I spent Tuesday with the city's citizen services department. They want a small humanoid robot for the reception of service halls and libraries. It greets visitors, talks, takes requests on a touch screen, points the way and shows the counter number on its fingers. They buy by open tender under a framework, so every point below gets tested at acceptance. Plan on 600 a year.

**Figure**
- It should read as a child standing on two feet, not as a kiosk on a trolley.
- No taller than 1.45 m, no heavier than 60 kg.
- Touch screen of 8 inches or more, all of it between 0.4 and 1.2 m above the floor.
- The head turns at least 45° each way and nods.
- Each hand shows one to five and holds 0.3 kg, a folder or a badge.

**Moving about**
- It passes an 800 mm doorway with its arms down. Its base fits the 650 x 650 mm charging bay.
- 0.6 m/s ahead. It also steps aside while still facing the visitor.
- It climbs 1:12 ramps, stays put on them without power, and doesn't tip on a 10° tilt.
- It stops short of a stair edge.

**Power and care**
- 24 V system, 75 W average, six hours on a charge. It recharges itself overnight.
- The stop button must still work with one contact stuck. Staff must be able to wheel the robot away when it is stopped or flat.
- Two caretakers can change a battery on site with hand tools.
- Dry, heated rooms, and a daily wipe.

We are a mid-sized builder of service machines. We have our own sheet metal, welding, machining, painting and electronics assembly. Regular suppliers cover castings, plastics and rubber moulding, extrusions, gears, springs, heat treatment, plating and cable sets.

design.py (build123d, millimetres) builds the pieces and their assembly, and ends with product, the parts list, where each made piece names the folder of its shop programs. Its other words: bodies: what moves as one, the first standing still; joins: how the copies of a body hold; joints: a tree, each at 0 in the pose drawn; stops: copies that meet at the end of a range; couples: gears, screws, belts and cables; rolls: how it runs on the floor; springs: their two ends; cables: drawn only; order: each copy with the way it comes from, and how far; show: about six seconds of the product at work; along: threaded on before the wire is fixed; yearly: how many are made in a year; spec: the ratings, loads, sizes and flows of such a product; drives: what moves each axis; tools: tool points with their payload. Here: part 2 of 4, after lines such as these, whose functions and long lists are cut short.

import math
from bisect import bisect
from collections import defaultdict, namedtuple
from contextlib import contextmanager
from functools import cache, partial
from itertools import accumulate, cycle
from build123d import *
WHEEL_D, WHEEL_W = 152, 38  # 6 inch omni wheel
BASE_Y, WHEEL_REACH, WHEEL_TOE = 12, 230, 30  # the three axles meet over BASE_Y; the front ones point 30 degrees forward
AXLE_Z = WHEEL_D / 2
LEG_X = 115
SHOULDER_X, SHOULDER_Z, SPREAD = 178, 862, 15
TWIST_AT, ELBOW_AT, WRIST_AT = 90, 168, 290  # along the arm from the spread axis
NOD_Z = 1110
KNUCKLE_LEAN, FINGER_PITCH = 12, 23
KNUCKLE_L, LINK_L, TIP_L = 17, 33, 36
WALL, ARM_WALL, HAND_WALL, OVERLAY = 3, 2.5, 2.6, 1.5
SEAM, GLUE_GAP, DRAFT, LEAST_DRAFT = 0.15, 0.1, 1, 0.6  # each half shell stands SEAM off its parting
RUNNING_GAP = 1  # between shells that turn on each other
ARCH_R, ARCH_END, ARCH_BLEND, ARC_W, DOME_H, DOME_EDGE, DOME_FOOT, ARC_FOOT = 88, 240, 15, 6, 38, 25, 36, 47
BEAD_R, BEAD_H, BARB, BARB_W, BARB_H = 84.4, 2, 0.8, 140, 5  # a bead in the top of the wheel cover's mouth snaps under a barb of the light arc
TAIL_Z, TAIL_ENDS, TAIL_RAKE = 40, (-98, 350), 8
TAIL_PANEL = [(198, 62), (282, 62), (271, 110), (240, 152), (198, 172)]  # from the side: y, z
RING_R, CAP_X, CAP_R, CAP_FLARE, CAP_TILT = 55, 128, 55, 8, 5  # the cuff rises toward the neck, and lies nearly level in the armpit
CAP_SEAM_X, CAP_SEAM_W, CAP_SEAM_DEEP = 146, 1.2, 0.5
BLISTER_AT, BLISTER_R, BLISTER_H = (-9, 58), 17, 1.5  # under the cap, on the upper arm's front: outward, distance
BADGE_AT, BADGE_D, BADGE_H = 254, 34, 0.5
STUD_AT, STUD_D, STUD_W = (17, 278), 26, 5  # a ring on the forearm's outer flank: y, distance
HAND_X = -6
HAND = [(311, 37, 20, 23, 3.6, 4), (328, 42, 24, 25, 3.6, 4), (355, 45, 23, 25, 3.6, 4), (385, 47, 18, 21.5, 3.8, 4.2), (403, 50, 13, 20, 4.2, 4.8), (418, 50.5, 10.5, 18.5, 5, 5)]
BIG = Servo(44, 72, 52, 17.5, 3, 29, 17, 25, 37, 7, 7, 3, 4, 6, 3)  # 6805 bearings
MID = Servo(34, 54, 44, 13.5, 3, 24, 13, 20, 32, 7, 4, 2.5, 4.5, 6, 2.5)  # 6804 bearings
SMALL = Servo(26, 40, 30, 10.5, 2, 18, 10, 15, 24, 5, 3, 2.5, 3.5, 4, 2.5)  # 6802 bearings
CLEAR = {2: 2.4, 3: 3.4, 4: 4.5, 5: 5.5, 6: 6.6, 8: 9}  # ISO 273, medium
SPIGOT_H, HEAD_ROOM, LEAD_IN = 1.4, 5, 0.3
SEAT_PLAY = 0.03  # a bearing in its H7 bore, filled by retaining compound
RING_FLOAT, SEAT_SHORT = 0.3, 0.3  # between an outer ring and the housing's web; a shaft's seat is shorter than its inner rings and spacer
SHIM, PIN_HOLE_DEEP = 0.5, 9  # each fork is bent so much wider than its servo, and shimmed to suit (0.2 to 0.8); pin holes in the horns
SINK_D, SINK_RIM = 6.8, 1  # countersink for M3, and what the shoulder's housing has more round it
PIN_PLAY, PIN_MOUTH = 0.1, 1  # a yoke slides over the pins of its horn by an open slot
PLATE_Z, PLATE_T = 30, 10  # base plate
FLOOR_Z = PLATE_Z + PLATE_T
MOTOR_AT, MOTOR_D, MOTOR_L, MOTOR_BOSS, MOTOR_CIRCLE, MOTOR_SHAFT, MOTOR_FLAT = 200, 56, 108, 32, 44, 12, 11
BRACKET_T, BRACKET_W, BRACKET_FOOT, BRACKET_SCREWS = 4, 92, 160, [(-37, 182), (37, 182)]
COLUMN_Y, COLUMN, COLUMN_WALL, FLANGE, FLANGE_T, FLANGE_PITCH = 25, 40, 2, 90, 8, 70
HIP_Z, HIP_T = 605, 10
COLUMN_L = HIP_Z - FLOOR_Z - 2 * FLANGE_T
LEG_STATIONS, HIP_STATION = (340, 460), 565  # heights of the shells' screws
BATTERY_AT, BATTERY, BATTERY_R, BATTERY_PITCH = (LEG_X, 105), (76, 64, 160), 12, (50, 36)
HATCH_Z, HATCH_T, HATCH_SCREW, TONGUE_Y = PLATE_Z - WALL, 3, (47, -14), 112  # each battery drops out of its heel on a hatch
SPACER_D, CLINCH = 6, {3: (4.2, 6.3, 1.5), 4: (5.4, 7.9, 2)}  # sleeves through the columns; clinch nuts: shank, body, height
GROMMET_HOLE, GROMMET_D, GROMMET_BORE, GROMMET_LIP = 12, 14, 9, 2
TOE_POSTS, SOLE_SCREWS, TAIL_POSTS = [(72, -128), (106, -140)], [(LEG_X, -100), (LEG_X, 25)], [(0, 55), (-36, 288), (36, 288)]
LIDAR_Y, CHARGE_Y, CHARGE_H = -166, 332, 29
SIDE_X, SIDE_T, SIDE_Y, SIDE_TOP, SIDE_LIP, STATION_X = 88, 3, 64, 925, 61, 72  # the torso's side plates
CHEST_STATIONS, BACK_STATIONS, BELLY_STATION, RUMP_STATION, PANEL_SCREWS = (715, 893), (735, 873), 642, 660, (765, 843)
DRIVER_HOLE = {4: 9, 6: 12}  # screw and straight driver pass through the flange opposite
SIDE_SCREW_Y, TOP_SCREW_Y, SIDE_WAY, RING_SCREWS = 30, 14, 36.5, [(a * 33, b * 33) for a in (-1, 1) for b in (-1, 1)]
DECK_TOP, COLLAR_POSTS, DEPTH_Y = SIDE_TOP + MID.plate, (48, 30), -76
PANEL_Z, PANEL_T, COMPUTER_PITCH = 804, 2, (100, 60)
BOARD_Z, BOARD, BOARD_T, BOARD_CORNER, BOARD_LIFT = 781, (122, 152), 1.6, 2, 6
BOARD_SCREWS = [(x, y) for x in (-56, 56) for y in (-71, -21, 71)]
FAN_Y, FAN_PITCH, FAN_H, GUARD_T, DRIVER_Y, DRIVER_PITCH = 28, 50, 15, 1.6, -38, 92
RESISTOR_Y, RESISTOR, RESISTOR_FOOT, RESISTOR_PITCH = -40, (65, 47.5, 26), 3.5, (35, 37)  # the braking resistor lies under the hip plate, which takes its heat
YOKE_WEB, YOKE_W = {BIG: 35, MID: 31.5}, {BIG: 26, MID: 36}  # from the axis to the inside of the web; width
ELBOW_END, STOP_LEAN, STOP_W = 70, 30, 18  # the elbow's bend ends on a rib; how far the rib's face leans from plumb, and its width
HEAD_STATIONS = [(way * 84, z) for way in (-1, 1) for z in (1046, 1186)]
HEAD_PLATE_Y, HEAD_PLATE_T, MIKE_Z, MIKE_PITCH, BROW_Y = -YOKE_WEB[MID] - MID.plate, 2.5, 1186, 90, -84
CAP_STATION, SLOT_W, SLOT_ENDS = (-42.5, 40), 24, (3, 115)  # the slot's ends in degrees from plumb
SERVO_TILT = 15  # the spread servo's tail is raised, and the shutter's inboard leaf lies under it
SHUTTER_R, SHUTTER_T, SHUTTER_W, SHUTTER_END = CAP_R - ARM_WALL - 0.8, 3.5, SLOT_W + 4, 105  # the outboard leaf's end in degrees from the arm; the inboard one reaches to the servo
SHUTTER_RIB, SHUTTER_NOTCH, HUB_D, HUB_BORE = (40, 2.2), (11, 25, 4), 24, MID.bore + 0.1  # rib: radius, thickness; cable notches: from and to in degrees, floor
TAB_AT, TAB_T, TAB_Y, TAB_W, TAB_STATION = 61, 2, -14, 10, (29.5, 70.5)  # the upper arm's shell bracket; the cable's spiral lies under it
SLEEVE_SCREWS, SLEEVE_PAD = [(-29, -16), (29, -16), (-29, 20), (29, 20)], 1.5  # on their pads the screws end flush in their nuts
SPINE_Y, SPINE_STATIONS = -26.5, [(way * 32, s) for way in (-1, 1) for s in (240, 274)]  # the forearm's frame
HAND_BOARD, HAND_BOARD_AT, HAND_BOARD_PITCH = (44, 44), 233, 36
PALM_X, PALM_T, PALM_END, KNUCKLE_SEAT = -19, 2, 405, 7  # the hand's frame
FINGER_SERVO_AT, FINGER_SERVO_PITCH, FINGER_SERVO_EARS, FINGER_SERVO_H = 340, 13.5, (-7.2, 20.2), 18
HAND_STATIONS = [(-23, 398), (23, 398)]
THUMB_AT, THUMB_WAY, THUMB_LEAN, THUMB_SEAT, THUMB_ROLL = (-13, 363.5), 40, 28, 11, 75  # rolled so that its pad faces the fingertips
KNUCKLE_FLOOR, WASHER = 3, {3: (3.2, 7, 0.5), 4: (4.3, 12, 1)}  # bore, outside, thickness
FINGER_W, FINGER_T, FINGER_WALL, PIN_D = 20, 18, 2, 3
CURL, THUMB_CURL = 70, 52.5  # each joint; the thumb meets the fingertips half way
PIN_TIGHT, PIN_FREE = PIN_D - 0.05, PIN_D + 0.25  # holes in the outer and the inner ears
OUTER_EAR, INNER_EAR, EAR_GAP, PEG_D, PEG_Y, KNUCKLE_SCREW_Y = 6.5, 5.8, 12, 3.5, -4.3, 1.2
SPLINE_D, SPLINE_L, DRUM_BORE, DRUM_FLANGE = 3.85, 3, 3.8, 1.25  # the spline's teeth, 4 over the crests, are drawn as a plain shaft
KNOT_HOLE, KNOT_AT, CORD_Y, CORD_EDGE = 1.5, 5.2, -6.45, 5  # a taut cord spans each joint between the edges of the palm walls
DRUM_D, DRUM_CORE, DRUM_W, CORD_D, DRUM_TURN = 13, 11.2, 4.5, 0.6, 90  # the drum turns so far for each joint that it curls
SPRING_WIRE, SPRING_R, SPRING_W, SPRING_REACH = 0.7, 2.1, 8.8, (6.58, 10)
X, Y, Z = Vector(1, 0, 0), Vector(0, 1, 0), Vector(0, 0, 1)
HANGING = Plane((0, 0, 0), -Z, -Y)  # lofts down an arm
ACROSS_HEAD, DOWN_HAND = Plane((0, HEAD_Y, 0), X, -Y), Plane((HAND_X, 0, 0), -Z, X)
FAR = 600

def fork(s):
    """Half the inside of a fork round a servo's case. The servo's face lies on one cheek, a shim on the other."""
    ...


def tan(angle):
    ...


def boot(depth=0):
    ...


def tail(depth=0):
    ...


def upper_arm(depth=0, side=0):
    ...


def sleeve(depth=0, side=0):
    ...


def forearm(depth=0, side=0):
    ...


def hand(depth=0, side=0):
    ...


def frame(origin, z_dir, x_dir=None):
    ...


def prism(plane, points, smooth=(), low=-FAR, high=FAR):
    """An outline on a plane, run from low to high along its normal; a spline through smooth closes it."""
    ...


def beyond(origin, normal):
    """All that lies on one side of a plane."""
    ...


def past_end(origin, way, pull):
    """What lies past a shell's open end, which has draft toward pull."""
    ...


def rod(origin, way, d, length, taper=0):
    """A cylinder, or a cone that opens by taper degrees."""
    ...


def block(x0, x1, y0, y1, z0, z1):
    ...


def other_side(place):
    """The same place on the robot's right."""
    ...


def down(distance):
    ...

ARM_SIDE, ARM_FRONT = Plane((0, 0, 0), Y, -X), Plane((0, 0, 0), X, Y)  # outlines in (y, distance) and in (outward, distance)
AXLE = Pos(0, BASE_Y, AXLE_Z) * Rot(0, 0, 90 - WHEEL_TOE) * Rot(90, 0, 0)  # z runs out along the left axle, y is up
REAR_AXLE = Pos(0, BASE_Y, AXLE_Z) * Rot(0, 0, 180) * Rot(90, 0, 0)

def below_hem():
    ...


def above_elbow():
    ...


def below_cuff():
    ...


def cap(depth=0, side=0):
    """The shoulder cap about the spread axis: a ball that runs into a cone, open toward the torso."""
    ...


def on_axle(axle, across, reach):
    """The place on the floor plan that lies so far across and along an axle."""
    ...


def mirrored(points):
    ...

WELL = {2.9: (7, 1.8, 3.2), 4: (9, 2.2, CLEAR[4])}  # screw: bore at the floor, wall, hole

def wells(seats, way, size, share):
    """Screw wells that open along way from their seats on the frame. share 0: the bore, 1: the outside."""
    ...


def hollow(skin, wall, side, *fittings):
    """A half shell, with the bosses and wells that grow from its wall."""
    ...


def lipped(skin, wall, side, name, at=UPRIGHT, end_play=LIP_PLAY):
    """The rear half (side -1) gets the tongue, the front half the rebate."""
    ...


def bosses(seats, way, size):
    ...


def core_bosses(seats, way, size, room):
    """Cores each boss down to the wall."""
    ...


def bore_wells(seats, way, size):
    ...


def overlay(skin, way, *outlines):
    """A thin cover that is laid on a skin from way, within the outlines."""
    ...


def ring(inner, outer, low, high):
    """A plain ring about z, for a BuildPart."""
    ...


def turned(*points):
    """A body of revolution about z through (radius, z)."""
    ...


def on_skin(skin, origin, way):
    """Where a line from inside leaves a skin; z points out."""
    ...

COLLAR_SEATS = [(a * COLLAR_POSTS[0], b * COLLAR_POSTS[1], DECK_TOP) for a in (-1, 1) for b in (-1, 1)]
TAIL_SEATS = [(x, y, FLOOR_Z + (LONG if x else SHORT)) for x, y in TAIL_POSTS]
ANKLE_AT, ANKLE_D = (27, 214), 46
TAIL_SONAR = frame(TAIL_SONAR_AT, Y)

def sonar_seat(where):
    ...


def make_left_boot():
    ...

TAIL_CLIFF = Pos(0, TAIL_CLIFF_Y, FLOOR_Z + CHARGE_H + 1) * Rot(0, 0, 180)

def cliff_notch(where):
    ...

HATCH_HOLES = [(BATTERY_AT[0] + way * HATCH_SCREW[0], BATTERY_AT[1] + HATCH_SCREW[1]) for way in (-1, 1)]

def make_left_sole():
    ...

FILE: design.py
def dome(depth=0):
    """A crown that runs into a round edge."""
    flat = ARCH_R - DOME_EDGE
    crown = (flat ** 2 + DOME_H ** 2 - DOME_EDGE ** 2) / (2 * (DOME_H - DOME_EDGE))
    touch = Vector(flat, 0, 0) + Vector(flat, 0, crown - DOME_H).normalized() * (DOME_EDGE - depth)
    top, foot = (0, 0, DOME_H - depth), (ARCH_R - depth, 0, 0)
    edges = [Edge.make_tangent_arc(top, X, touch), Edge.make_tangent_arc(foot, Z, touch), *Wire.make_polygon([top, (0, 0, 0), foot], close=False).edges()]
    return Solid.revolve(Face(Wire(edges)), 360, Axis.Z).rotate(Axis.Z, -90)


@cache
def make_wheel_cover():
    with BuildPart() as cover:
        add(dome())
        add(dome(ARM_WALL), mode=Mode.SUBTRACT)
        add(turned((BEAD_R + 1.5, 0), (BEAD_R + 0.6, 0), (BEAD_R, 1), (BEAD_R, BEAD_H), (BEAD_R + 1.5, BEAD_H)) & block(-BARB_W / 2, BARB_W / 2, 0, FAR, 0, FAR))
        add(beyond((0, DOME_FOOT - AXLE_Z, 0), -Y), mode=Mode.SUBTRACT)
    return cover.part


@cache
def make_left_ankle_ring():
    with BuildPart() as trim:
        overlay(boot, X, rod((LEG_X, *ANKLE_AT), X, ANKLE_D, 120).cut(rod((LEG_X, *ANKLE_AT), X, ANKLE_D - 10, 120)))
    return trim.part


def tail_notches():
    """Cables cross under the tunnel and leave its nose, and the charging contacts and a cliff sensor look out behind."""
    return [rod((-50, BASE_Y, TAIL_Z - 3), X, 60, 100), rod((0, TAIL_ENDS[0] - 12, TAIL_Z - 1), Y, 20, 30), prism(Plane.XZ, [(-27, 30), (27, 30), (26, 70), (-26, 70)], (), -370, -CHARGE_Y + 10),
            cliff_notch(TAIL_CLIFF)]


@cache
def make_tail():
    with BuildPart() as shell:
        add(tail())
        add(tail(WALL), mode=Mode.SUBTRACT)
        add([boss & tail(WALL / 2) for boss in bosses(TAIL_SEATS, Z, 4)])
        core_bosses(TAIL_SEATS, Z, 4, tail(WALL))
        add([*tail_notches(), sonar_seat(TAIL_SONAR)], mode=Mode.SUBTRACT)
    return shell.part


@cache
def make_left_tail_panel():
    with BuildPart() as panel:
        overlay(tail, X, prism(Plane.YZ, TAIL_PANEL[:1], TAIL_PANEL[1:], 20, 120))
    return panel.part


# ---------------------------------------------------------------- arm shells
CAP_SEATS = lambda y: [(CAP_STATION[0], y, way * CAP_STATION[1]) for way in (-1, 1)]
TAB_SEATS = lambda y: [(way * TAB_STATION[0], y, -TAB_STATION[1]) for way in (-1, 1)]
SPINE_SEATS = lambda y: [(x, y, -s) for x, s in SPINE_STATIONS]
PALM_SEATS = lambda x: [(x, y, -s) for y, s in HAND_STATIONS]
CAP_FRONT, CAP_REAR = CAP_SEATS(-fork(BIG) - BIG.plate), CAP_SEATS(-fork(BIG))
TAB_FRONT, TAB_REAR = TAB_SEATS(TAB_Y), TAB_SEATS(TAB_Y + TAB_T)
SPINE_FRONT, SPINE_REAR = SPINE_SEATS(SPINE_Y), SPINE_SEATS(SPINE_Y + MID.plate)
HAND_BACK, HAND_PALM = PALM_SEATS(PALM_X + PALM_T), PALM_SEATS(PALM_X)


def from_plumb(r, angle):
    """Outward and up from the spread axis."""
    return r * math.sin(math.radians(angle)), -r * math.cos(math.radians(angle))


def cap_slot():
    """The arm's stem and its cable swing in it. Its ends are ramps, which lift a fingertip out."""
    (low, high), floor, ramp = SLOT_ENDS, CAP_R - ARM_WALL, 8
    corners = [(floor, low), (floor + ramp, low - ramp), (2 * floor, low + 30), (2 * floor, high - 30), (floor + ramp, high + ramp), (floor, high)]
    return prism(Plane.XZ, [(0, 0), *(from_plumb(*corner) for corner in corners)], (), -SLOT_W / 2, SLOT_W / 2)


def cap_seam():
    """The groove between the cap's ball and its cuff."""
    x, half = CAP_SEAM_X - SHOULDER_X, CAP_SEAM_W / 2
    over, under = (CAP_R / math.cos(math.radians(flare)) - x * tan(flare) for flare in (CAP_FLARE + CAP_TILT, CAP_FLARE - CAP_TILT))
    r = (over + under) / 2
    return Pos(0, 0, over - r) * Rot(0, 90, 0) * turned((r - CAP_SEAM_DEEP, x), (r + CAP_SEAM_DEEP, x + 2 * half), (r + CAP_SEAM_DEEP, x - 2 * half))


def cap_root(pull):
    return past_end((CAP_X - SHOULDER_X + SEAM, 0, 0), -X, pull)


@cache
def make_left_cap_front():
    with BuildPart() as shell:
        hollow(cap, ARM_WALL, 1, *bosses(CAP_FRONT, -Y, 2.9))
        core_bosses(CAP_FRONT, -Y, 2.9, cap(ARM_WALL))
        add([cap_slot(), cap_root(-Y), cap_seam()], mode=Mode.SUBTRACT)
    return shell.part


@cache
def make_left_cap_rear():
    with BuildPart() as shell:
        hollow(cap, ARM_WALL, -1, *wells(CAP_REAR, Y, 2.9, 1))
        bore_wells(CAP_REAR, Y, 2.9)
        add([cap_slot(), cap_root(Y), cap_seam()], mode=Mode.SUBTRACT)
    return shell.part


def cap_room():
    """What the upper arm leaves free for the cap, with the arm at its lowest."""
    return Rot(0, SPREAD - 1 + CAP_TILT, 0) * Rot(90, 0, 0) * Rot(0, -CAP_TILT, 0) * cap(-RUNNING_GAP)


def shutter_seat():
    """The yoke's web lies between two lugs of the shutter, and the stem in its hub."""
    web, top = YOKE_W[BIG] / 2 + 0.1, -YOKE_WEB[BIG] - BIG.plate
    return prism(Plane.YZ, [(-web, top), (web, top), (web + 1, top + 20), (web + 1, 2 * CAP_R), (-web - 1, 2 * CAP_R), (-web - 1, top + 20)], (), -HUB_D / 2 - 1, HUB_D / 2 + 1).fuse(rod((0, 0, -SHUTTER_R), Z, HUB_BORE, SHUTTER_R + top, LEAST_DRAFT))


@cache
def make_shutter():
    """Two leaves lie close under the cap's slot and keep it shut, wherever the arm stands. The spread axis runs along x, and y points outward."""
    (rib_r, rib_t), (first, last, floor) = SHUTTER_RIB, SHUTTER_NOTCH
    half, inner, top = SHUTTER_W / 2, SHUTTER_R - SHUTTER_T, -YOKE_WEB[BIG] - BIG.plate
    with BuildPart() as leaves:
        with BuildSketch():
            with BuildLine():
                edge = (half, -math.sqrt(SHUTTER_R ** 2 - half ** 2))
                RadiusArc((0, -SHUTTER_R), edge, -SHUTTER_R)
                Polyline(edge, (half, -inner - half * tan(DRAFT)), (rib_t / 2, -inner), (rib_t / 2, -rib_r - 0.2), (0, -rib_r), (0, -SHUTTER_R))
            make_face()
        revolve(axis=Axis.X)
        face_ = Rot(SPREAD + SERVO_TILT, 0, 0).inverse() * Pos(0, 0, -BIG.width / 2 - RUNNING_GAP)
        tip = Rot(SHUTTER_END, 0, 0)
        add(beyond(face_.position, z_of(face_) + X * tan(DRAFT)) & beyond((0, 0, 0), -Y), mode=Mode.SUBTRACT)  # clear of the servo
        add(beyond((0, 0, 0), Plane(tip).y_dir + X * tan(DRAFT)) & beyond((0, 0, 0), Y), mode=Mode.SUBTRACT)
        add(prism(Plane.YZ, [(0, 0), from_plumb(CAP_R, first), from_plumb(CAP_R, last)], (), floor, SHUTTER_W), mode=Mode.SUBTRACT)
        add(rod((0, 0, top), -Z, HUB_D, inner + top + 1) & beyond((0, 0, 0), X))
        lug_ = Plane.YZ * Pos(0, top) * Face.make_rect(YOKE_W[BIG] + 4.6, 5)
        add(Solid.extrude_taper(lug_, X * 8, DRAFT))
        mirror(about=Plane.YZ)
        add(shutter_seat(), mode=Mode.SUBTRACT)
    return leaves.part


def blister():
    spot = on_skin(upper_arm(0, 1), (BLISTER_AT[0], 0, -BLISTER_AT[1]), -Y)
    return (spot * down(BLISTER_R - BLISTER_H) * Solid.make_sphere(BLISTER_R, Plane.YZ) & spot * rod((0, 0, -8), Z, 2 * BLISTER_R + 2, 12)).cut(upper_arm(WALL / 2, 1))


def upper_arm_end(pull):
    return past_end((0, 0, RUNNING_GAP - TWIST_AT), -Z, pull)


@cache
def make_left_upper_arm_front():
    with BuildPart() as shell:
        hollow(upper_arm, WALL, 1, *bosses(TAB_FRONT, -Y, 2.9))
        core_bosses(TAB_FRONT, -Y, 2.9, upper_arm(WALL))
        lipped(upper_arm, WALL, 1, "upper arm", HANGING)
        add(blister())
        add([cap_room(), upper_arm_end(-Y)], mode=Mode.SUBTRACT)
    return shell.part


@cache
def make_left_upper_arm_rear():
    with BuildPart() as shell:
        hollow(upper_arm, WALL, -1, *wells(TAB_REAR, Y, 2.9, 1))
        bore_wells(TAB_REAR, Y, 2.9)
        lipped(upper_arm, WALL, -1, "upper arm", HANGING)
        add([cap_room(), upper_arm_end(Y)], mode=Mode.SUBTRACT)
    return shell.part


ARM_CABLE = (0, -31)  # where the cable passes the twist disc


@cache
def make_sleeve():
    with BuildPart() as shell:
        add(sleeve())
        add([sleeve(ARM_WALL).cut(beyond((0, 0, -TWIST_AT - ARM_WALL), Z)), below_hem()], mode=Mode.SUBTRACT)
        add([rod((x, y, -TWIST_AT - ARM_WALL), -Z, 8, SLEEVE_PAD, -10) for x, y in SLEEVE_SCREWS])
        with BuildSketch(Plane.XY.offset(-TWIST_AT)):
            with Locations((0, (MID.length - MID.width) / 2)):
                RectangleRounded(MID.width + 2, MID.length + 2, 3)
            with Locations(*SLEEVE_SCREWS):
                Circle(CLEAR[3] / 2)
            with Locations(ARM_CABLE):
                SlotOverall(22, 10)
        extrude(amount=-ARM_WALL - SLEEVE_PAD, mode=Mode.SUBTRACT)
    return shell.part


def sleeve_patch():
    return prism(ARM_FRONT, [(54, 160), (-54, 160)], [(-54, 132), (-34, 104), (0, 95), (34, 104), (54, 132)], -70, -14)


@cache
def make_elbow_cover_upper():
    with BuildPart() as cover:
        overlay(sleeve, -Y, sleeve_patch())
        add(below_hem(), mode=Mode.SUBTRACT)
    return cover.part


@cache
def make_left_forearm_front():
    with BuildPart() as shell:
        hollow(forearm, ARM_WALL, 1, *bosses(SPINE_FRONT, -Y, 2.9))
        core_bosses(SPINE_FRONT, -Y, 2.9, forearm(ARM_WALL))
        lipped(forearm, ARM_WALL, 1, "forearm", HANGING)
        add([above_elbow(), below_cuff()], mode=Mode.SUBTRACT)
    return shell.part


@cache
def make_left_forearm_rear():
    with BuildPart() as shell:
        hollow(forearm, ARM_WALL, -1, *wells(SPINE_REAR, Y, 2.9, 1))
        bore_wells(SPINE_REAR, Y, 2.9)
        lipped(forearm, ARM_WALL, -1, "forearm", HANGING)
        add([above_elbow(), below_cuff()], mode=Mode.SUBTRACT)
    return shell.part


@cache
def make_left_forearm_ring():
    y, s = STUD_AT
    with BuildPart() as trim:
        overlay(lambda depth=0: forearm(depth, -1), X, rod((0, y, -s), X, STUD_D, 80).cut(rod((0, y, -s), X, STUD_D - 2 * STUD_W, 80)))
    return trim.part


def forearm_flank():
    return prism(ARM_SIDE, [(-3, 150), (-3, 170), (-40, 243), (-40, 300), (-80, 300), (-80, 150)], (), -80, 80)


@cache
def make_elbow_cover_lower():
    tip = [(70, 185), (44, 226), (22, 270), (0, 284), (-22, 270), (-44, 226), (-70, 185)]
    with BuildPart() as cover:
        overlay(forearm, -Y, prism(ARM_FRONT, [(-70, 152), (70, 152)], tip, -75, 0), forearm_flank())
        add((rod((0, 0, -BADGE_AT), -Y, BADGE_D, 80) & forearm(-GLUE_GAP - OVERLAY - BADGE_H)).cut(forearm(-OVERLAY)))
        add(above_elbow(), mode=Mode.SUBTRACT)
    return cover.part


# ---------------------------------------------------------------- sheet metal
def folded(edge, t, angle=90, radius=None):
    """The plane of a flange. edge: at the middle of the edge, on the underside, y outward. It folds up."""
    centre = edge.origin + edge.z_dir * ((radius or t) + t)
    turn = Axis(centre, edge.x_dir)
    return Plane(origin=centre + (edge.origin - centre).rotate(Axis((0, 0, 0), turn.direction), angle), x_dir=edge.x_dir, z_dir=edge.z_dir.rotate(Axis((0, 0, 0), turn.direction), angle))


def bend(edge, width, t, angle=90, radius=None):
    """Adds the bend at an edge, with an inside radius of one thickness unless another is given, and gives the flange's plane."""
    cut = Face(Wire.make_polygon([edge.from_local_coords((x, 0, z)) for x, z in ((-width / 2, 0), (width / 2, 0), (width / 2, t), (-width / 2, t))]))
    add(Solid.revolve(cut, angle, Axis(edge.origin + edge.z_dir * ((radius or t) + t), edge.x_dir)))
    return folded(edge, t, angle, radius)


def rim(origin, outward, up):
    return Plane(origin=origin, x_dir=Vector(outward).cross(up), z_dir=up)


def lug(width, length, r=4):
    """A flange's outline, with its two free corners rounded."""
    Rectangle(width, length, align=(Align.CENTER, Align.MIN))
    fillet(vertices().group_by(Axis.Y)[-1], r)


def holes(d, places):
    with Locations(*places):
        Circle(d / 2, mode=Mode.SUBTRACT)


def square(half, x=0, y=0):
    return [(x + a * half, y + b * half) for a in (-1, 1) for b in (-1, 1)]


def grid(pitch):
    return [(a * pitch[0] / 2, b * pitch[1] / 2) for a in (-1, 1) for b in (-1, 1)]


def horn_holes(s):
    return square(s.circle / 2 / math.sqrt(2))


def pin_holes(s):
    """On the bolt circle, between the screws."""
    return mirrored([(s.circle / 2, 0)])


def tail_y(s):
    """From a servo's axis to the end of its case."""
    return s.length - s.width / 2


def tail_holes(s):
    return [(way * s.square, tail_y(s) - 8) for way in (-1, 1)]


def horn_top(s):
    return s.plate + 2


def pack(s):
    return 2 * s.wide + s.web


def pivot_top(s):
    """From the servo's face to the face of the shaft's flange."""
    return horn_top(s) + pack(s) + s.flange


def servo_seat(s, x=0, y=0):
    """Pilot and screw holes for a servo's face."""
    holes(s.outside + 0.2, [(x, y)])
    holes(CLEAR[s.screw], square(s.square, x, y))


def shaft_seat(s, x=0, y=0, turned_=False):
    holes(s.spigot + 0.1, [(x, y)])
    holes(CLEAR[s.screw], [(x + a, y + b) for a, b in horn_holes(s)])
    holes(s.pin, [(x + b, y + a) if turned_ else (x + a, y + b) for a, b in pin_holes(s)])  # drilled


BRACKET_HOLES = [on_axle(axle, *hole) for axle in (AXLE, other_side(AXLE), REAR_AXLE) for hole in BRACKET_SCREWS]
FLANGE_HOLES = mirrored(square(FLANGE_PITCH / 2, LEG_X, COLUMN_Y))
LIDAR_HOLES, CHARGE_HOLES = mirrored([(12, LIDAR_Y)]), mirrored([(16, CHARGE_Y)])


@cache
def make_base_plate():
    with BuildPart() as plate:
        with BuildSketch(Plane.XY.offset(PLATE_Z)):
            for y, width, length, r in ((-31, 116, 242, 46), (54, 108, 96, 6)):  # foot and heel
                with Locations(*mirrored([(LEG_X, y)])):
                    RectangleRounded(width, length, r)
            with Locations(*mirrored([BATTERY_AT])):
                RectangleRounded(BATTERY[0] + 2, BATTERY[1] + 2, BATTERY_R + 1, mode=Mode.SUBTRACT)
            Rectangle(2 * LEG_X, 96)
            with Locations((0, LIDAR_Y)):
                Circle(22)
            half = [(22, LIDAR_Y), (22, 40), (36, 100), (56, 150), (83, 200), (94, 240), (92, 280), (74, 320), (30, 346)]
            Polygon(*half, *[(-x, y) for x, y in half[::-1]], align=None)
            pad = [on_axle(AXLE, a * (BRACKET_W / 2 + 2), reach) for a, reach in ((-1, 120), (-1, MOTOR_AT + 5), (1, MOTOR_AT + 5), (1, 120))]
            Polygon(*pad, align=None)
            Polygon(*[(-x, y) for x, y in pad[::-1]], align=None)
            with Locations((0, BASE_Y + WHEEL_REACH)):
                RectangleRounded(WHEEL_D - 8, WHEEL_W + 8, 4, mode=Mode.SUBTRACT)
            with Locations(*[Location(on_axle(axle, 0, MOTOR_AT + 55), way * (90 - WHEEL_TOE)) for axle, way in ((AXLE, 1), (other_side(AXLE), -1))]):
                Rectangle(2 * WHEEL_D, 100, mode=Mode.SUBTRACT)
            holes(8, FLANGE_HOLES)  # tapped
            holes(6, BRACKET_HOLES)  # tapped
            holes(5, mirrored(HATCH_HOLES))  # tapped
            holes(4, mirrored(SOLE_SCREWS))  # tapped
            holes(CLEAR[4], [*mirrored(TOE_POSTS), *TAIL_POSTS, *LIDAR_HOLES, *CHARGE_HOLES])
        extrude(amount=PLATE_T)
    return plate.part


@cache
def make_battery_hatch():
    x, y = HATCH_SCREW
    with BuildPart() as hatch:  # about the battery
        with BuildSketch() as outline:
            right = [(x + 8, y - 30), (x + 8, y + 12), (BATTERY[0] / 2 + 1, BATTERY[1] / 2 + 4)]
            Polygon(*right, *[(-a, b) for a, b in right[::-1]], align=None)
            fillet(outline.vertices(), 6)
            holes(CLEAR[5], mirrored([HATCH_SCREW]))
            holes(CLEAR[4], grid(BATTERY_PITCH))
        extrude(amount=-HATCH_T)
    return hatch.part


@cache
def make_motor_bracket():
    t, foot = BRACKET_T, FLOOR_Z - AXLE_Z
    with BuildPart() as bracket:  # about its axle
        with BuildSketch(Plane.XY.offset(MOTOR_AT)):
            with Locations((0, foot + 2 * t)):
                lug(BRACKET_W, 64, 26)
            holes(MOTOR_BOSS + 0.2, [(0, 0)])
            holes(CLEAR[5], square(MOTOR_CIRCLE / 2 / math.sqrt(2)))
        extrude(amount=t)
        with BuildSketch(bend(rim((0, foot + 2 * t, MOTOR_AT + t), -Y, -Z), BRACKET_W, t)):
            lug(BRACKET_W, MOTOR_AT - t - BRACKET_FOOT, 6)
            holes(CLEAR[6], [(x, MOTOR_AT - t - reach) for x, reach in BRACKET_SCREWS])
        extrude(amount=t)
    return bracket.part


@cache
def make_column_flange():
    with BuildPart() as flange:
        with BuildSketch():
            RectangleRounded(FLANGE, FLANGE, 8)
            holes(CLEAR[8], square(FLANGE_PITCH / 2))
            holes(24, [(0, 0)])
        extrude(amount=FLANGE_T)
    return flange.part


COLUMN_HOLES = [z - FLOOR_Z - FLANGE_T for z in (*LEG_STATIONS, HIP_STATION)]


@cache
def make_leg_column():
    with BuildPart() as tube:
        with BuildSketch():
            RectangleRounded(COLUMN, COLUMN, 2 * COLUMN_WALL)
            RectangleRounded(COLUMN - 2 * COLUMN_WALL, COLUMN - 2 * COLUMN_WALL, COLUMN_WALL, mode=Mode.SUBTRACT)
        extrude(amount=COLUMN_L)
        add([rod((0, -COLUMN, z), Y, SPACER_D + 0.1, 2 * COLUMN) for z in COLUMN_HOLES], mode=Mode.SUBTRACT)
    return tube.part


SIDE_FEET = mirrored([(STATION_X - 2, way * SIDE_SCREW_Y) for way in (-1, 1)])
HIP_WAYS = mirrored([(46, -4)])
RESISTOR_HOLES = [(x, RESISTOR_Y + y) for x, y in grid(RESISTOR_PITCH)]


@cache
def make_hip_plate():
    with BuildPart() as plate:
        with BuildSketch(Plane.XY.offset(HIP_Z)):
            RectangleRounded(2 * LEG_X + FLANGE, 2 * COLUMN_Y + FLANGE, 8)
            holes(8, FLANGE_HOLES)  # tapped
            holes(6, SIDE_FEET)  # tapped
            holes(4, [*square(FAN_PITCH / 2, 0, FAN_Y), *mirrored([(DRIVER_PITCH / 2, DRIVER_Y)]), *RESISTOR_HOLES])  # tapped
            for x, length in ((-16, 42), (0, 57), (16, 42)):  # grille under the fan
                with Locations((x, FAN_Y)):
                    SlotOverall(length, 10, 90, mode=Mode.SUBTRACT)
            holes(20, HIP_WAYS)
        extrude(amount=HIP_T)
    return plate.part


FRONT_SCREWS, REAR_NUTS = (*CHEST_STATIONS, BELLY_STATION), (*BACK_STATIONS, RUMP_STATION, *PANEL_SCREWS)


@cache
def make_left_side_plate():
    """About the shoulder axis: z points out of the torso, y up, x to the rear."""
    t, low, top, waist = SIDE_T, HIP_Z + HIP_T - SHOULDER_Z, SIDE_TOP - SHOULDER_Z, 903 - SHOULDER_Z
    half, narrow, lip = SIDE_Y - 2 * t, 42, SIDE_X - t - SIDE_LIP
    start = low + 14
    with BuildPart() as plate:
        with BuildSketch():
            right = [(narrow, low + 2 * t), (narrow, low + 3 * t), (half - t, low + 3 * t), (half - t, start), (half, start), (half, waist), (half - t, waist), (narrow, top - 3 * t), (narrow, top - 2 * t)]
            Polygon(*right, *[(-x, y) for x, y in right[::-1]], align=None)
            servo_seat(BIG)
            holes(3, RING_SCREWS)  # tapped
            holes(GROMMET_HOLE, [(0, SIDE_WAY)])  # the arm's cable
            with Locations((0, -140)):
                RectangleRounded(64, 110, 12, mode=Mode.SUBTRACT)
        extrude(amount=t)
        seat = SIDE_X - t - STATION_X
        with BuildSketch(bend(rim((0, low + 2 * t, t), -Y, -Z), 2 * narrow, t)):
            lug(2 * narrow, lip)
            holes(CLEAR[6], [(way * SIDE_SCREW_Y, seat + 2) for way in (-1, 1)])
        extrude(amount=t)
        with BuildSketch(bend(rim((0, top - 2 * t, t), Y, -Z), 2 * narrow, t)):
            lug(2 * narrow, lip)
            holes(CLINCH[4][0], [(way * TOP_SCREW_Y, seat) for way in (-1, 1)])
            holes(DRIVER_HOLE[6], [(way * SIDE_SCREW_Y, seat + 2) for way in (-1, 1)])
        extrude(amount=t)
        for way in (-1, 1):
            along = lambda z: way * (z - SHOULDER_Z - (start + waist) / 2)
            with BuildSketch(bend(rim((way * half, (start + waist) / 2, t), way * X, -Z), waist - start, t)):
                lug(waist - start, lip)
                holes(DRIVER_HOLE[4] if way > 0 else CLEAR[4], [(along(z), seat) for z in FRONT_SCREWS])
                if way > 0:
                    holes(CLINCH[4][0], [(along(z), seat) for z in REAR_NUTS])
            extrude(amount=t)
    return plate.part


DECK_SCREWS = mirrored([(STATION_X, way * TOP_SCREW_Y) for way in (-1, 1)])
DEPTH_HOLES, NECK_WAY = mirrored([(22, DEPTH_Y)]), (0, 30)


@cache
def make_deck():
    with BuildPart() as plate:
        with BuildSketch(Plane.XY.offset(SIDE_TOP)):
            RectangleRounded(2 * SIDE_X - 6, 84, 6)
            with Locations((0, DEPTH_Y + 20)):
                RectangleRounded(60, 56, 6)
            servo_seat(MID)
            holes(CLEAR[4], DECK_SCREWS)
            holes(CLINCH[4][0], [seat[:2] for seat in COLLAR_SEATS])
            holes(CLEAR[3], DEPTH_HOLES)
            with Locations(NECK_WAY, (0, -56)):
                SlotOverall(26, 11, mode=Mode.SUBTRACT)
        extrude(amount=MID.plate)
    return plate.part


PANEL_PITCH = (2 * STATION_X, PANEL_SCREWS[1] - PANEL_SCREWS[0])
BOARD_POSTS = [(x, y + BOARD_Z - PANEL_Z) for x, y in BOARD_SCREWS]


@cache
def make_board_panel():
    with BuildPart() as panel:
        with BuildSketch():
            RectangleRounded(PANEL_PITCH[0] + 20, PANEL_PITCH[1] + 18, 6)
            with Locations((0, BOARD_Z - PANEL_Z)):
                RectangleRounded(BOARD[0] + 4, BOARD[1] + 4, 6)
            holes(CLEAR[4], grid(PANEL_PITCH))
            holes(CLEAR[3], grid(COMPUTER_PITCH))
            holes(CLINCH[3][0], BOARD_POSTS)
            with Locations((0, 0), (0, -66)):
                RectangleRounded(64, 44, 8, mode=Mode.SUBTRACT)
        extrude(amount=PANEL_T)
    return panel.part


def cradle(s, web, tilt=0):
    """A U that grips a servo's tail, about the servo's axis. The shoulder's has holes for a tail that is tilted either way, a hole for either arm's stop screw, and ears for the cap."""
    t, width = s.plate, s.width + 4
    grips = {(way * spot.X, web - 2 * t - spot.Y) for hole in tail_holes(s) for spot in [Vector(hole).rotate(Axis.Z, tilt)] for way in (-1, 1)}
    wide, length = max(x for x, _ in grips) + 5, max(y for _, y in grips) + 6
    with BuildPart() as u:
        with BuildSketch(Plane(origin=(0, web, -fork(s)), x_dir=X, z_dir=-Y)):
            Rectangle(width, 2 * (fork(s) - t))
            if tilt:
                shaft_seat(s, turned_=True)
                holes(CLINCH[s.screw][0], mirrored([(s.square, s.square)]))
            else:
                holes(CLEAR[s.screw], square(s.square - 3))
        extrude(amount=t)
        for way in (-1, 1):
            with BuildSketch(bend(rim((0, web, -fork(s) + way * (fork(s) - t)), way * Z, -Y), width, t)):
                lug(width, length, 3)
                if tilt:
                    reach = web - 2 * t + CAP_STATION[0]
                    with Locations((0, reach - 5)):
                        RectangleRounded(2 * wide, length - reach + 5, 4, align=(Align.CENTER, Align.MIN))
                    if way > 0:
                        with Locations((0, reach)):
                            SlotCenterToCenter(2 * CAP_STATION[1], 10)
                        holes(WELL[2.9][2], mirrored([(CAP_STATION[1], reach)]))
                holes(CLEAR[s.screw], sorted(grips))
            extrude(amount=t)
    return u.part


@cache
def make_shoulder_cradle():
    return cradle(BIG, SHOULDER_X - SIDE_X - pivot_top(BIG), SERVO_TILT)


@cache
def make_neck_cradle():
    return cradle(MID, tail_y(MID) + HEAD_ROOM + MID.plate)


def yoke(s, radius):
    """A U on a servo's horn and idler. Its web lies on z = 0, and the axis runs along x above it.
    The horn's two pins bear on the flanks of a slot, so with its screws out the yoke slides off them."""
    t, half, width = s.plate, fork(s) + horn_top(s), YOKE_W[s]
    axis, slot = YOKE_WEB[s] - radius, s.pin + PIN_PLAY
    with BuildPart() as u:
        with BuildSketch():
            Rectangle(2 * (half - radius), width)
            if s is BIG:
                shaft_seat(MID, turned_=True)
            else:
                holes(CLEAR[s.screw], square(s.square))
        extrude(amount=t)
        for way in (-1, 1):
            with BuildSketch(bend(rim((way * (half - radius), 0, 0), way * X, Z), width, t, radius=radius)):
                Rectangle(width, axis, align=(Align.CENTER, Align.MIN))
                with Locations((0, axis)):
                    Circle(width / 2)
                    with Locations((0, (width / 2 - s.circle / 2) / 2)):
                        SlotCenterToCenter(width / 2 + s.circle / 2, slot, 90, mode=Mode.SUBTRACT)
                    with Locations((0, width / 2)):
                        Trapezoid(slot + 2 * PIN_MOUTH, 2 * PIN_MOUTH, 60, rotation=180, align=(Align.CENTER, Align.MIN), mode=Mode.SUBTRACT)
                holes(CLEAR[s.screw], [(x, axis + y) for x, y in horn_holes(s)])
            extrude(amount=t)
    return u.part


@cache
def make_shoulder_yoke():
    return yoke(BIG, 2 * BIG.plate)


@cache
def make_yoke():
    return yoke(MID, MID.plate)


@cache
def make_elbow_stop():
    """About the elbow's axis: it lies on the yoke's web, and the upper front corner of the servo's case meets its rib at the end of the bend."""
    web, half, low, r = YOKE_WEB[MID], YOKE_W[MID] / 2, MID.width / 2 + 1.4, MID.width / 10
    reach = math.sqrt(2) * (MID.width / 2 - r) * math.cos(math.radians(135 - ELBOW_END - STOP_LEAN)) + r + 0.02
    flank = lambda z: (reach / math.cos(math.radians(STOP_LEAN)) - z * tan(STOP_LEAN), z)
    with BuildPart() as stop:
        with BuildSketch(Plane.XY.offset(web - MID.plate)):
            RectangleRounded(2 * half, 2 * half, 4)
            holes(CLEAR[MID.screw], square(MID.square))
        extrude(amount=MID.plate)
        add(prism(Plane.YZ, [flank(low), (half, low), (half, web - 1), flank(web - 1)], (), -STOP_W / 2, STOP_W / 2))
    return stop.part


def shim(s, idler):
    """Behind a servo, in its coordinates: on the idler, or across the tail of the case."""
    with BuildPart() as leaf:
        with BuildSketch():
            if idler:
                Circle(s.horn / 2)
            else:
                with Locations((0, tail_holes(s)[0][1])):
                    RectangleRounded(s.width + 2, 12, 3)
            holes(CLEAR[s.screw], horn_holes(s) if idler else tail_holes(s))
        extrude(amount=-SHIM)
    return leaf.part


@cache
def make_spread_case_shim():
    return shim(BIG, False)


@cache
def make_spread_idler_shim():
    return shim(BIG, True)


@cache
def make_hinge_case_shim():
    return shim(MID, False)


@cache
def make_hinge_idler_shim():
    return shim(MID, True)


MIKE_HOLES = mirrored([(MIKE_PITCH / 2, MIKE_Z - NOD_Z)])


@cache
def make_head_plate():
    (x, low), (_, top) = HEAD_STATIONS[2:]
    with BuildPart() as plate:  # about the nod axis
        with BuildSketch() as outline:
            right = [(x - 20, -22), (x - 10, low - NOD_Z - 9), (x + 9, low - NOD_Z - 9), (x + 9, top - NOD_Z + 9)]
            Polygon(*right, *[(-a, b) for a, b in right[::-1]], align=None)
            fillet(outline.vertices(), 6)
            with Locations((-52, 30), (52, 30)):
                RectangleRounded(44, 56, 10, mode=Mode.SUBTRACT)
            holes(CLINCH[3][0], square(MID.square) + MIKE_HOLES)
            holes(CLEAR[4], [(a, z - NOD_Z) for a, z in HEAD_STATIONS])
        extrude(amount=HEAD_PLATE_T)
    return plate.part


@cache
def make_arm_bracket():
    """In the arm's coordinates: two tabs for the upper arm's shells."""
    t, (x, s) = TAB_T, TAB_STATION
    edge, wide = TAB_Y + 2 * t, TAB_W
    with BuildPart() as bracket:
        with BuildSketch(Plane.XY.offset(-TAB_AT - t)):
            with Locations((0, edge)):
                lug(2 * x + wide, wide)
                lug(MID.horn, MID.horn / 2 - edge, 10)  # the arm's cable passes behind, clear of every edge
            shaft_seat(MID)
        extrude(amount=t)
        for way in (-1, 1):
            with BuildSketch(bend(rim((way * x, edge, -TAB_AT), -Y, -Z), wide, t)):
                lug(wide, s - TAB_AT - 2 * t + wide / 2)
                holes(WELL[2.9][2], [(0, s - TAB_AT - 2 * t)])
            extrude(amount=t)
    return bracket.part


@cache
def make_twist_disc():
    with BuildPart() as disc:
        with BuildSketch():
            Circle(41)
            servo_seat(MID)
            holes(CLINCH[3][0], SLEEVE_SCREWS)
            with Locations(ARM_CABLE):
                SlotOverall(22, 10, mode=Mode.SUBTRACT)
        extrude(amount=MID.plate)
    return disc.part

@cache
def make_forearm_frame():
    """In the arm's coordinates: a spine with two cheeks on the elbow servo and a tab for the wrist servo."""
    t, grip = MID.plate, ELBOW_AT + tail_holes(MID)[0][1]
    half, cheek, tab, end = fork(MID) - t, 16, 18, WRIST_AT - t
    with BuildPart() as spine:
        with BuildSketch(Plane(origin=(0, SPINE_Y, 0), x_dir=X, z_dir=Y)):
            right = [(half, grip - cheek / 2), (half, grip + cheek / 2), (half - t, grip + cheek / 2), (half - t, grip + cheek / 2 + 3), (26, 210), (39, 232), (39, end - 5), (tab, end - 5), (tab, end)]
            Polygon(*right, *[(-x, s) for x, s in right[::-1]], align=None)
            holes(WELL[2.9][2], SPINE_STATIONS)
            holes(CLINCH[3][0], square(HAND_BOARD_PITCH / 2, 0, HAND_BOARD_AT))
        extrude(amount=t)
        axis = -SPINE_Y - 2 * t
        for way in (-1, 1):
            with BuildSketch(bend(rim((way * half, SPINE_Y, -grip), way * X, Y), cheek, t)):
                lug(cheek, axis + MID.square + 5)
                holes(CLEAR[MID.screw], [(0, axis + x) for x, _ in tail_holes(MID)])
            extrude(amount=t)
        with BuildSketch(bend(rim((0, SPINE_Y, -end), -Z, Y), 2 * tab, t)):
            lug(2 * tab, axis + tab, 7)
            servo_seat(SMALL, 0, axis)
        extrude(amount=t)
    return spine.part


# ---------------------------------------------------------------- hands
HAND_AT = WRIST_AT + pivot_top(SMALL)
KNUCKLE_EDGE = rim((PALM_X, 0, -PALM_END), -Z, X)
THUMB_OUT = Vector(0, -math.cos(math.radians(THUMB_WAY)), -math.sin(math.radians(THUMB_WAY)))
THUMB_EDGE = rim((PALM_X, THUMB_AT[0], -THUMB_AT[1]), THUMB_OUT, X)
ON_KNUCKLE_FLANGE = [Pos(k * FINGER_PITCH, KNUCKLE_SEAT) * Rot(0, 180, 0) for k in (1.5, 0.5, -0.5, -1.5)]
ON_THUMB_TAB = Pos(0, THUMB_SEAT) * Rot(0, 180, 0) * Rot(0, 0, THUMB_ROLL)
KNUCKLES = [folded(KNUCKLE_EDGE, PALM_T, 90 - KNUCKLE_LEAN).location * place for place in ON_KNUCKLE_FLANGE] + [folded(THUMB_EDGE, PALM_T, THUMB_LEAN).location * ON_THUMB_TAB]
FINGER_SERVOS = [frame((PALM_X + PALM_T, k * FINGER_SERVO_PITCH, -FINGER_SERVO_AT), X, Y) for k in (-1, 0, 1, 2, -2)]


def knuckle_seats(places):
    spot = lambda place, y: tuple((place * Pos(0, y)).position)[:2]
    holes(PEG_D + 0.1, [spot(place, PEG_Y) for place in places])
    holes(3, [spot(place, KNUCKLE_SCREW_Y) for place in places])  # tapped


@cache
def make_left_hand_frame():
    t, top, tab, wide, wrist, land = PALM_T, HAND_AT + 2 * PALM_T, 22, 85, 32, 6
    with BuildPart() as palm:  # in the arm's coordinates
        with BuildSketch(Plane(origin=(PALM_X, 0, 0), x_dir=Y, z_dir=X)):
            right = [(wide / 2, -PALM_END), (wide / 2, land - PALM_END), (38, -352), (32, -top - 1), (wrist / 2, -top - 1), (wrist / 2, -top)]
            Polygon(*right, *[(-y, z) for y, z in right[::-1]], align=None)
            with Locations(Location((THUMB_AT[0], -THUMB_AT[1]), 90 + THUMB_WAY)):
                Rectangle(tab + 2 * t, 60, align=(Align.CENTER, Align.MIN), mode=Mode.SUBTRACT)
                with Locations((-(tab + t) / 2, 0), ((tab + t) / 2, 0)):
                    Rectangle(t, 2 * t, mode=Mode.SUBTRACT)  # bend relief
            with Locations((0, land / 2 - PALM_END)):
                Rectangle(wide, land)  # it lies on the brake's die
            holes(WELL[2.9][2], [(y, -s) for y, s in HAND_STATIONS])
            holes(2, [(place.position.Y, ear - FINGER_SERVO_AT) for place in FINGER_SERVOS for ear in FINGER_SERVO_EARS])  # tapped
        extrude(amount=t)
        with BuildSketch(bend(rim((PALM_X, 0, -top), Z, X), wrist, t)):
            lug(wrist, -PALM_X - 2 * t + 9, 6)
            shaft_seat(SMALL, 0, -PALM_X - 2 * t, turned_=True)
        extrude(amount=t)
        with BuildSketch(bend(KNUCKLE_EDGE, wide, t, 90 - KNUCKLE_LEAN)):
            lug(wide, KNUCKLE_SEAT + 6.5, 3)
            with Locations((0, KNUCKLE_SEAT + 9)):
                RectangleRounded(12, 14, 2, mode=Mode.SUBTRACT)  # the driver reaches the wrist screws
            knuckle_seats(ON_KNUCKLE_FLANGE)
        extrude(amount=t)
        with BuildSketch(bend(THUMB_EDGE, tab, t, THUMB_LEAN)):
            lug(tab, THUMB_SEAT + 8, 5)
            knuckle_seats([ON_THUMB_TAB])
        extrude(amount=t)
    return palm.part


def thumb_window():
    middle = (KNUCKLES[-1] * Pos(0, -2, 12)).position
    return rod((-45, middle.Y, middle.Z), X, 32, 45 + HAND_X - 6)


def hand_ends(pull):
    return [past_end((HAND_X, 0, -row[0] - way * SEAM), way * Z, pull) for row, way in ((HAND[0], 1), (HAND[-1], -1))]


@cache
def make_left_palm():
    with BuildPart() as shell:
        hollow(hand, HAND_WALL, -1, *wells(HAND_PALM, -X, 2.9, 1))
        bore_wells(HAND_PALM, -X, 2.9)
        lipped(hand, HAND_WALL, -1, "hand", DOWN_HAND)
        add([thumb_window(), *hand_ends(-X)], mode=Mode.SUBTRACT)
    return shell.part


@cache
def make_left_hand_back():
    with BuildPart() as shell:
        hollow(hand, HAND_WALL, 1, *bosses(HAND_BACK, X, 2.9))
        core_bosses(HAND_BACK, X, 2.9, hand(HAND_WALL))
        lipped(hand, HAND_WALL, 1, "hand", DOWN_HAND)
        add(hand_ends(X), mode=Mode.SUBTRACT)
    return shell.part


# A finger segment is a tube along z with its back at +y. It straightens until the back walls meet; the palm side is notched for the curl.
def notch(z, way):
    """All beyond a segment's end at the pin's height z; way 1 toward the fingertip."""
    return prism(Plane.YZ, [(14, z), (0, z), (-14, z - way * 14 * tan(CURL / 2 + 1)), (-14, z + way * 20), (14, z + way * 20)], (), -14, 14)


def ear(r, x0, x1, z, turn):
    """A lug round the pin, with straight flanks that run off at turn degrees from the fingertip's way."""
    lobe = rod((x0, 0, 0), X, 2 * r, x1 - x0).fuse(block(x0, x1, -r, r, 0, 12))
    return Pos(0, 0, z) * Rot(turn, 0, 0) * lobe


EAR_X0 = FINGER_W / 2 - FINGER_WALL


def far_end(z):
    """What the next segment needs free."""
    return [notch(z, 1), *[ear(OUTER_EAR + 0.3, -14, 14, z, CURL) & past_end((way * (EAR_X0 - 0.25), 0, z), way * X, Z) for way in (-1, 1)]]


def shape_near_end():
    add(notch(0.02, -1).cut(*[ear(OUTER_EAR, x0, x0 + 3, 0, 0) for x0 in (EAR_X0 + 0.05, -EAR_X0 - 3.05)]), mode=Mode.SUBTRACT)
    add(rod((-FINGER_W, 0, 0), X, PIN_TIGHT, 2 * FINGER_W), mode=Mode.SUBTRACT)  # the pin's knurl bites here


def shape_far_end(z):
    lugs = [ear(INNER_EAR, x0, x1, z, 180) for x0, x1 in ((EAR_GAP / 2, EAR_X0), (-EAR_X0, -EAR_GAP / 2))]
    end, *reliefs = far_end(z)
    add([end.cut(*lugs), *reliefs], mode=Mode.SUBTRACT)
    add(rod((-FINGER_W, 0, z), X, PIN_FREE, 2 * FINGER_W), mode=Mode.SUBTRACT)


def finger_section(inset, z):
    outline = Face.make_rect(FINGER_W + 0.2 - 2 * inset, FINGER_T + 0.2 - 2 * inset, Plane.XY.offset(z))
    return outline.fillet_2d(max(4 - inset, 1), outline.vertices())


@cache
def make_finger_link():
    with BuildPart() as link:
        extrude(finger_section(0, -7), LINK_L + 14, taper=0.55)
        extrude(finger_section(FINGER_WALL, -7), LINK_L + 14, taper=0.55, mode=Mode.SUBTRACT)
        for way in (-1, 1):  # pads that carry the inner ears
            pad = [(EAR_GAP / 2 + 0.1, LINK_L - 9), (EAR_X0 + 0.4, LINK_L - 9), (EAR_X0 + 0.4, LINK_L + 6.5), (EAR_GAP / 2, LINK_L + 6.5), (EAR_GAP / 2, LINK_L)]
            add(prism(Plane.XZ, [(way * x, z) for x, z in pad], (), -7.3, 7.3))
        shape_near_end()
        shape_far_end(LINK_L)
    return link.part


@cache
def make_fingertip():
    with BuildPart() as tip:
        extrude(finger_section(0, -7), TIP_L + 7, taper=1)
        fillet(tip.edges().group_by(Axis.Z)[-1], 3.2)
        extrude(finger_section(FINGER_WALL, -7), TIP_L + 7 - FINGER_WALL - 0.5, taper=1, mode=Mode.SUBTRACT)
        shape_near_end()
        add(rod((0, 0, TIP_L - 12), -Y, KNOT_HOLE, FINGER_T), mode=Mode.SUBTRACT)  # the cord's knot seats here
    return tip.part


@cache
def make_knuckle():
    with BuildPart() as root:
        extrude(finger_section(0.2, 0), KNUCKLE_L + 7, taper=0.55)
        with BuildSketch(Plane.XY.offset(KNUCKLE_FLOOR)):
            Rectangle(EAR_GAP - 0.1, FINGER_T - 2 * FINGER_WALL - 0.5)
        extrude(amount=KNUCKLE_L + 7, taper=-0.55, mode=Mode.SUBTRACT)
        shape_far_end(KNUCKLE_L)
        add(rod((0, PEG_Y, 0), -Z, PEG_D, PALM_T))  # it clocks the knuckle and guides the cord
        add([rod((0, PEG_Y, -2), Z, 1.4, 6), rod((0, KNUCKLE_SCREW_Y, -2), Z, CLEAR[3], 6)], mode=Mode.SUBTRACT)
    return root.part


@cache
def make_finger_spring():
    """Coils round the pin, and a leg on the back wall of each segment."""
    r, (y, z) = SPRING_R, SPRING_REACH
    turn = math.atan2(z, y) + math.acos(r / math.hypot(y, z))
    with BuildPart() as spring:
        add(frame((0, 0, 0), X, Y) * ring(2 * r - SPRING_WIRE, 2 * r + SPRING_WIRE, -SPRING_W / 2 - SPRING_WIRE / 2, SPRING_W / 2 + SPRING_WIRE / 2))
        for way in (-1, 1):
            root, tip = Vector(way * SPRING_W / 2, r * math.cos(turn), way * r * math.sin(turn)), Vector(way * SPRING_W / 2, y, way * z)
            add(rod(root, tip - root, SPRING_WIRE - 0.02, (tip - root).length))
    return spring.part


@cache
def make_cord_drum():
    r, core, bore, screw = DRUM_D / 2, DRUM_CORE / 2, DRUM_BORE / 2, CLEAR[2] / 2
    with BuildPart() as drum:
        add(turned((bore, 0), (r, 0), (r, DRUM_FLANGE), (core, DRUM_FLANGE), (core, DRUM_W - DRUM_FLANGE), (r, DRUM_W - DRUM_FLANGE), (r, DRUM_W), (screw, DRUM_W), (screw, SPLINE_L), (bore, SPLINE_L)))
        with Locations((0, KNOT_AT, DRUM_W)):
            Hole(KNOT_HOLE / 2)  # it breaks into the groove: the cord leaves by it and is knotted over the flange
    return drum.part


# ---------------------------------------------------------------- turned pieces
def bolt_circle(s, top):
    """Screw and pin holes of a servo's output, from z = 0 to top."""
    add([rod((x, y, 0), Z, d, top) for d, places in ((CLEAR[s.screw], horn_holes(s)), (s.pin, pin_holes(s))) for x, y in places], mode=Mode.SUBTRACT)


def housing_d(s):
    return 2 * math.ceil(s.square * math.sqrt(2) + s.screw + SINK_RIM * (s is BIG))


def sunk_screws(s):
    """The swing's end stops: the head of a screw in the cradle passes over the housing's two upper screws, and meets the heads of the lower two at -77 and 167 degrees."""
    return mirrored([(s.square, -s.square)]) if s is BIG else []


def housing_l(s):
    return horn_top(s) - s.plate + pack(s)


def housing(s):
    """The servo's boss pilots it. The outer rings lie in H7 bores, clear of the web: they find their place when the shaft is screwed
    to the horn, whatever the plate's thickness, and retaining compound then sets them there."""
    r, seat, web, length, c = housing_d(s) / 2, (s.outside + SEAT_PLAY) / 2, s.outside / 2 - 1.25, housing_l(s), LEAD_IN
    low, high = length - s.wide - s.web + RING_FLOAT, length - s.wide - RING_FLOAT
    with BuildPart() as part:
        add(turned((seat + c, 0), (r, 0), (r, length), (seat + c, length), (seat, length - c), (seat, high), (web, high), (web, low), (seat, low), (seat, c)))
        with Locations(*square(s.square)):
            Hole(CLEAR[s.screw] / 2)
        for hole in sunk_screws(s):
            with Locations((*hole, length)):
                CounterSinkHole(CLEAR[s.screw] / 2, SINK_D / 2, counter_sink_angle=90)
    return part.part


def shaft(s):
    """Four screws through it clamp the bearings' inner rings between its flange and the horn; spring pins carry the torque."""
    r, flange, spigot, top, c = s.bore / 2, s.horn / 2, s.spigot / 2 - 0.02, pack(s) + s.flange, LEAD_IN
    with BuildPart() as part:
        add(turned((0, -SPIGOT_H), (spigot - c, -SPIGOT_H), (spigot, c - SPIGOT_H), (spigot, SEAT_SHORT), (r - c, SEAT_SHORT), (r, SEAT_SHORT + c), (r, pack(s)), (flange, pack(s)), (flange, top),
                   (spigot, top), (spigot, top + SPIGOT_H - c), (spigot - c, top + SPIGOT_H), (0, top + SPIGOT_H)))
        bolt_circle(s, top)
    return part.part


def spacer(s):
    """Between the inner rings, so that the balls carry no clamping force."""
    with BuildPart() as part:
        add(ring(s.bore + 0.1, s.bore + 3.5, 0, s.web))
    return part.part


@cache
def make_shoulder_spacer():
    return spacer(BIG)


@cache
def make_twist_spacer():
    return spacer(MID)


@cache
def make_wrist_spacer():
    return spacer(SMALL)


@cache
def make_shoulder_housing():
    return housing(BIG)


@cache
def make_twist_housing():
    return housing(MID)


@cache
def make_wrist_housing():
    return housing(SMALL)


@cache
def make_shoulder_shaft():
    return shaft(BIG)


@cache
def make_twist_shaft():
    return shaft(MID)


@cache
def make_wrist_shaft():
    return shaft(SMALL)


STEM_L = TAB_AT - YOKE_WEB[BIG] - BIG.plate


@cache
def make_arm_stem():
    spigot, c = MID.spigot / 2 - 0.02, LEAD_IN
    with BuildPart() as stem:
        add(turned((0, 0), (MID.bore / 2, 0), (MID.bore / 2, STEM_L), (spigot, STEM_L), (spigot, STEM_L + 3 - c), (spigot - c, STEM_L + 3), (0, STEM_L + 3)))
        bolt_circle(MID, STEM_L)
    return stem.part


POST_Z = SIDE_TOP + pivot_top(MID)
POST_L, POST_D, POST_BORE, POST_FLANGE, POST_END = NOD_Z - tail_y(MID) - HEAD_ROOM - MID.plate - POST_Z, 26, 20, 38, 6


@cache
def make_neck_post():
    pilot = MID.spigot / 2 + 0.05
    with BuildPart() as post:
        add(turned((pilot, 0), (POST_D / 2, 0), (POST_D / 2, POST_L - POST_END), (POST_FLANGE / 2, POST_L - POST_END), (POST_FLANGE / 2, POST_L), (POST_BORE / 2, POST_L), (POST_BORE / 2, POST_END), (pilot, POST_END)))
        bolt_circle(MID, POST_END)
        add([rod((x, y, POST_L - POST_END), Z, MID.screw, POST_END) for x, y in square(MID.square - 3)], mode=Mode.SUBTRACT)  # tapped
    return post.part


# ---------------------------------------------------------------- circuit boards
def board(size, screws):
    with BuildPart() as bare:
        with BuildSketch():
            RectangleRounded(*size, BOARD_CORNER)
            holes(3.2, screws)
        extrude(amount=BOARD_T)
    return bare.part


@cache
def make_power_board():
    return board(BOARD, BOARD_SCREWS)


@cache
def make_hand_board():
    return board(HAND_BOARD, square(HAND_BOARD_PITCH / 2))


# ---------------------------------------------------------------- right-hand pieces
def make_right_boot():
    return mirror(make_left_boot(), Plane.YZ)


def make_right_sole():
    return mirror(make_left_sole(), Plane.YZ)


def make_right_ankle_ring():
    return mirror(make_left_ankle_ring(), Plane.YZ)


def make_right_tail_panel():
    return mirror(make_left_tail_panel(), Plane.YZ)


def make_right_side_plate():
    return mirror(make_left_side_plate(), Plane.YZ)


def make_right_cap_front():
    return mirror(make_left_cap_front(), Plane.YZ)


def make_right_cap_rear():
    return mirror(make_left_cap_rear(), Plane.YZ)


def make_right_upper_arm_front():
    return mirror(make_left_upper_arm_front(), Plane.YZ)


def make_right_upper_arm_rear():
    return mirror(make_left_upper_arm_rear(), Plane.YZ)


def make_right_forearm_front():
    return mirror(make_left_forearm_front(), Plane.YZ)


def make_right_forearm_rear():
    return mirror(make_left_forearm_rear(), Plane.YZ)


def make_right_forearm_ring():
    return mirror(make_left_forearm_ring(), Plane.YZ)


def make_right_hand_frame():
    return mirror(make_left_hand_frame(), Plane.YZ)


def make_right_palm():
    return mirror(make_left_palm(), Plane.YZ)


def make_right_hand_back():
    return mirror(make_left_hand_back(), Plane.YZ)


# ---------------------------------------------------------------- bought parts
PITCH = {2: 0.4, 3: 0.5, 4: 0.7, 5: 0.8, 6: 1, 8: 1.25}
HEADS = {"ISO10642": {3: (6.72, 0, 2)}, "ISO4762": {2: (3.8, 2, 1.5), 3: (5.5, 3, 2.5), 4: (7, 4, 3), 8: (13, 8, 6)},
         "ISO7380": {3: (5.7, 1.65, 2), 4: (7.6, 2.2, 2.5), 5: (9.5, 2.75, 3), 6: (10.5, 3.3, 4)}, "TAPPING": {2.9: (5.5, 2.4, 2)}}


@cache
def make_screw(kind, d, length):
    across, high, key = HEADS[kind][d]
    crown = [(across / 2, 0.9 * high), (0.45 * across, high)] if kind == "ISO4762" else [(across / 2, 0.15 * high), (0.42 * across, 0.55 * high), (0.24 * across, high)]
    point = [(0.1 * d, -length), (d / 2, 0.8 * d - length)] if kind == "TAPPING" else [(0.38 * d, -length), (d / 2, 0.12 * d - length)]
    cone = (across - d) / 2 if kind == "ISO10642" else 0
    with BuildPart() as screw:
        add(turned((0, -length), *point, (d / 2, -cone), (across / 2, 0), *crown * (not cone), (0, high)))
        with BuildSketch(Plane.XY.offset(high)):
            RegularPolygon(key / 2, 6, major_radius=False)
        extrude(amount=-0.55 * (high + cone), mode=Mode.SUBTRACT)
    return screw.part


def make_ring(inner, outer, low, high):
    with BuildPart() as part:
        add(ring(inner, outer, low, high))
    return part.part


def make_bearing_ring(s, outer):
    """The outer ring carries the shields."""
    wall = 0.16 * (s.outside - s.bore)
    r, lip, gap = s.outside / 2, s.outside / 2 - wall, s.bore / 2 + wall + 0.05
    if not outer:
        return make_ring(s.bore, s.bore + 2 * wall, 0, s.wide)
    return make_round_unit((gap, 0.3), (lip, 0.3), (lip, 0), (r, 0), (r, s.wide), (lip, s.wide), (lip, s.wide - 0.3), (gap, s.wide - 0.3))


def make_standoff(d, across, length, stud, deep):
    """It stands on z = 0 with its stud pointing down."""
    with BuildPart() as post:
        with BuildSketch():
            RegularPolygon(across / 2, 6, major_radius=False)
        extrude(amount=length)
        add(rod((0, 0, 0), -Z, d, stud))
        add(rod((0, 0, length), -Z, d, deep), mode=Mode.SUBTRACT)
    return post.part


def make_finger_pin():
    """The knurl at its outer end, 3.3 over the crests, is drawn plain"""
    with BuildPart() as pin:
        add(rod((0, 0, 0), Z, PIN_D, FINGER_W))
        chamfer(pin.edges().filter_by(GeomType.CIRCLE), LEAD_IN)
    return pin.part


def make_spring_pin(d, length):
    """Drawn as driven in, with its slot closed"""
    r, bore, c = d / 2, 0.3 * d, 0.08 * d
    return make_round_unit((bore, 0), (r - c, 0), (r, -2 * c), (r, 2 * c - length), (r - c, -length), (bore, -length))


def tapped(d, places, z0, z1):
    return [{"male": False, "d": d, "pitch": PITCH[d], "from": [x, y, z0], "to": [x, y, z1]} for x, y in places]
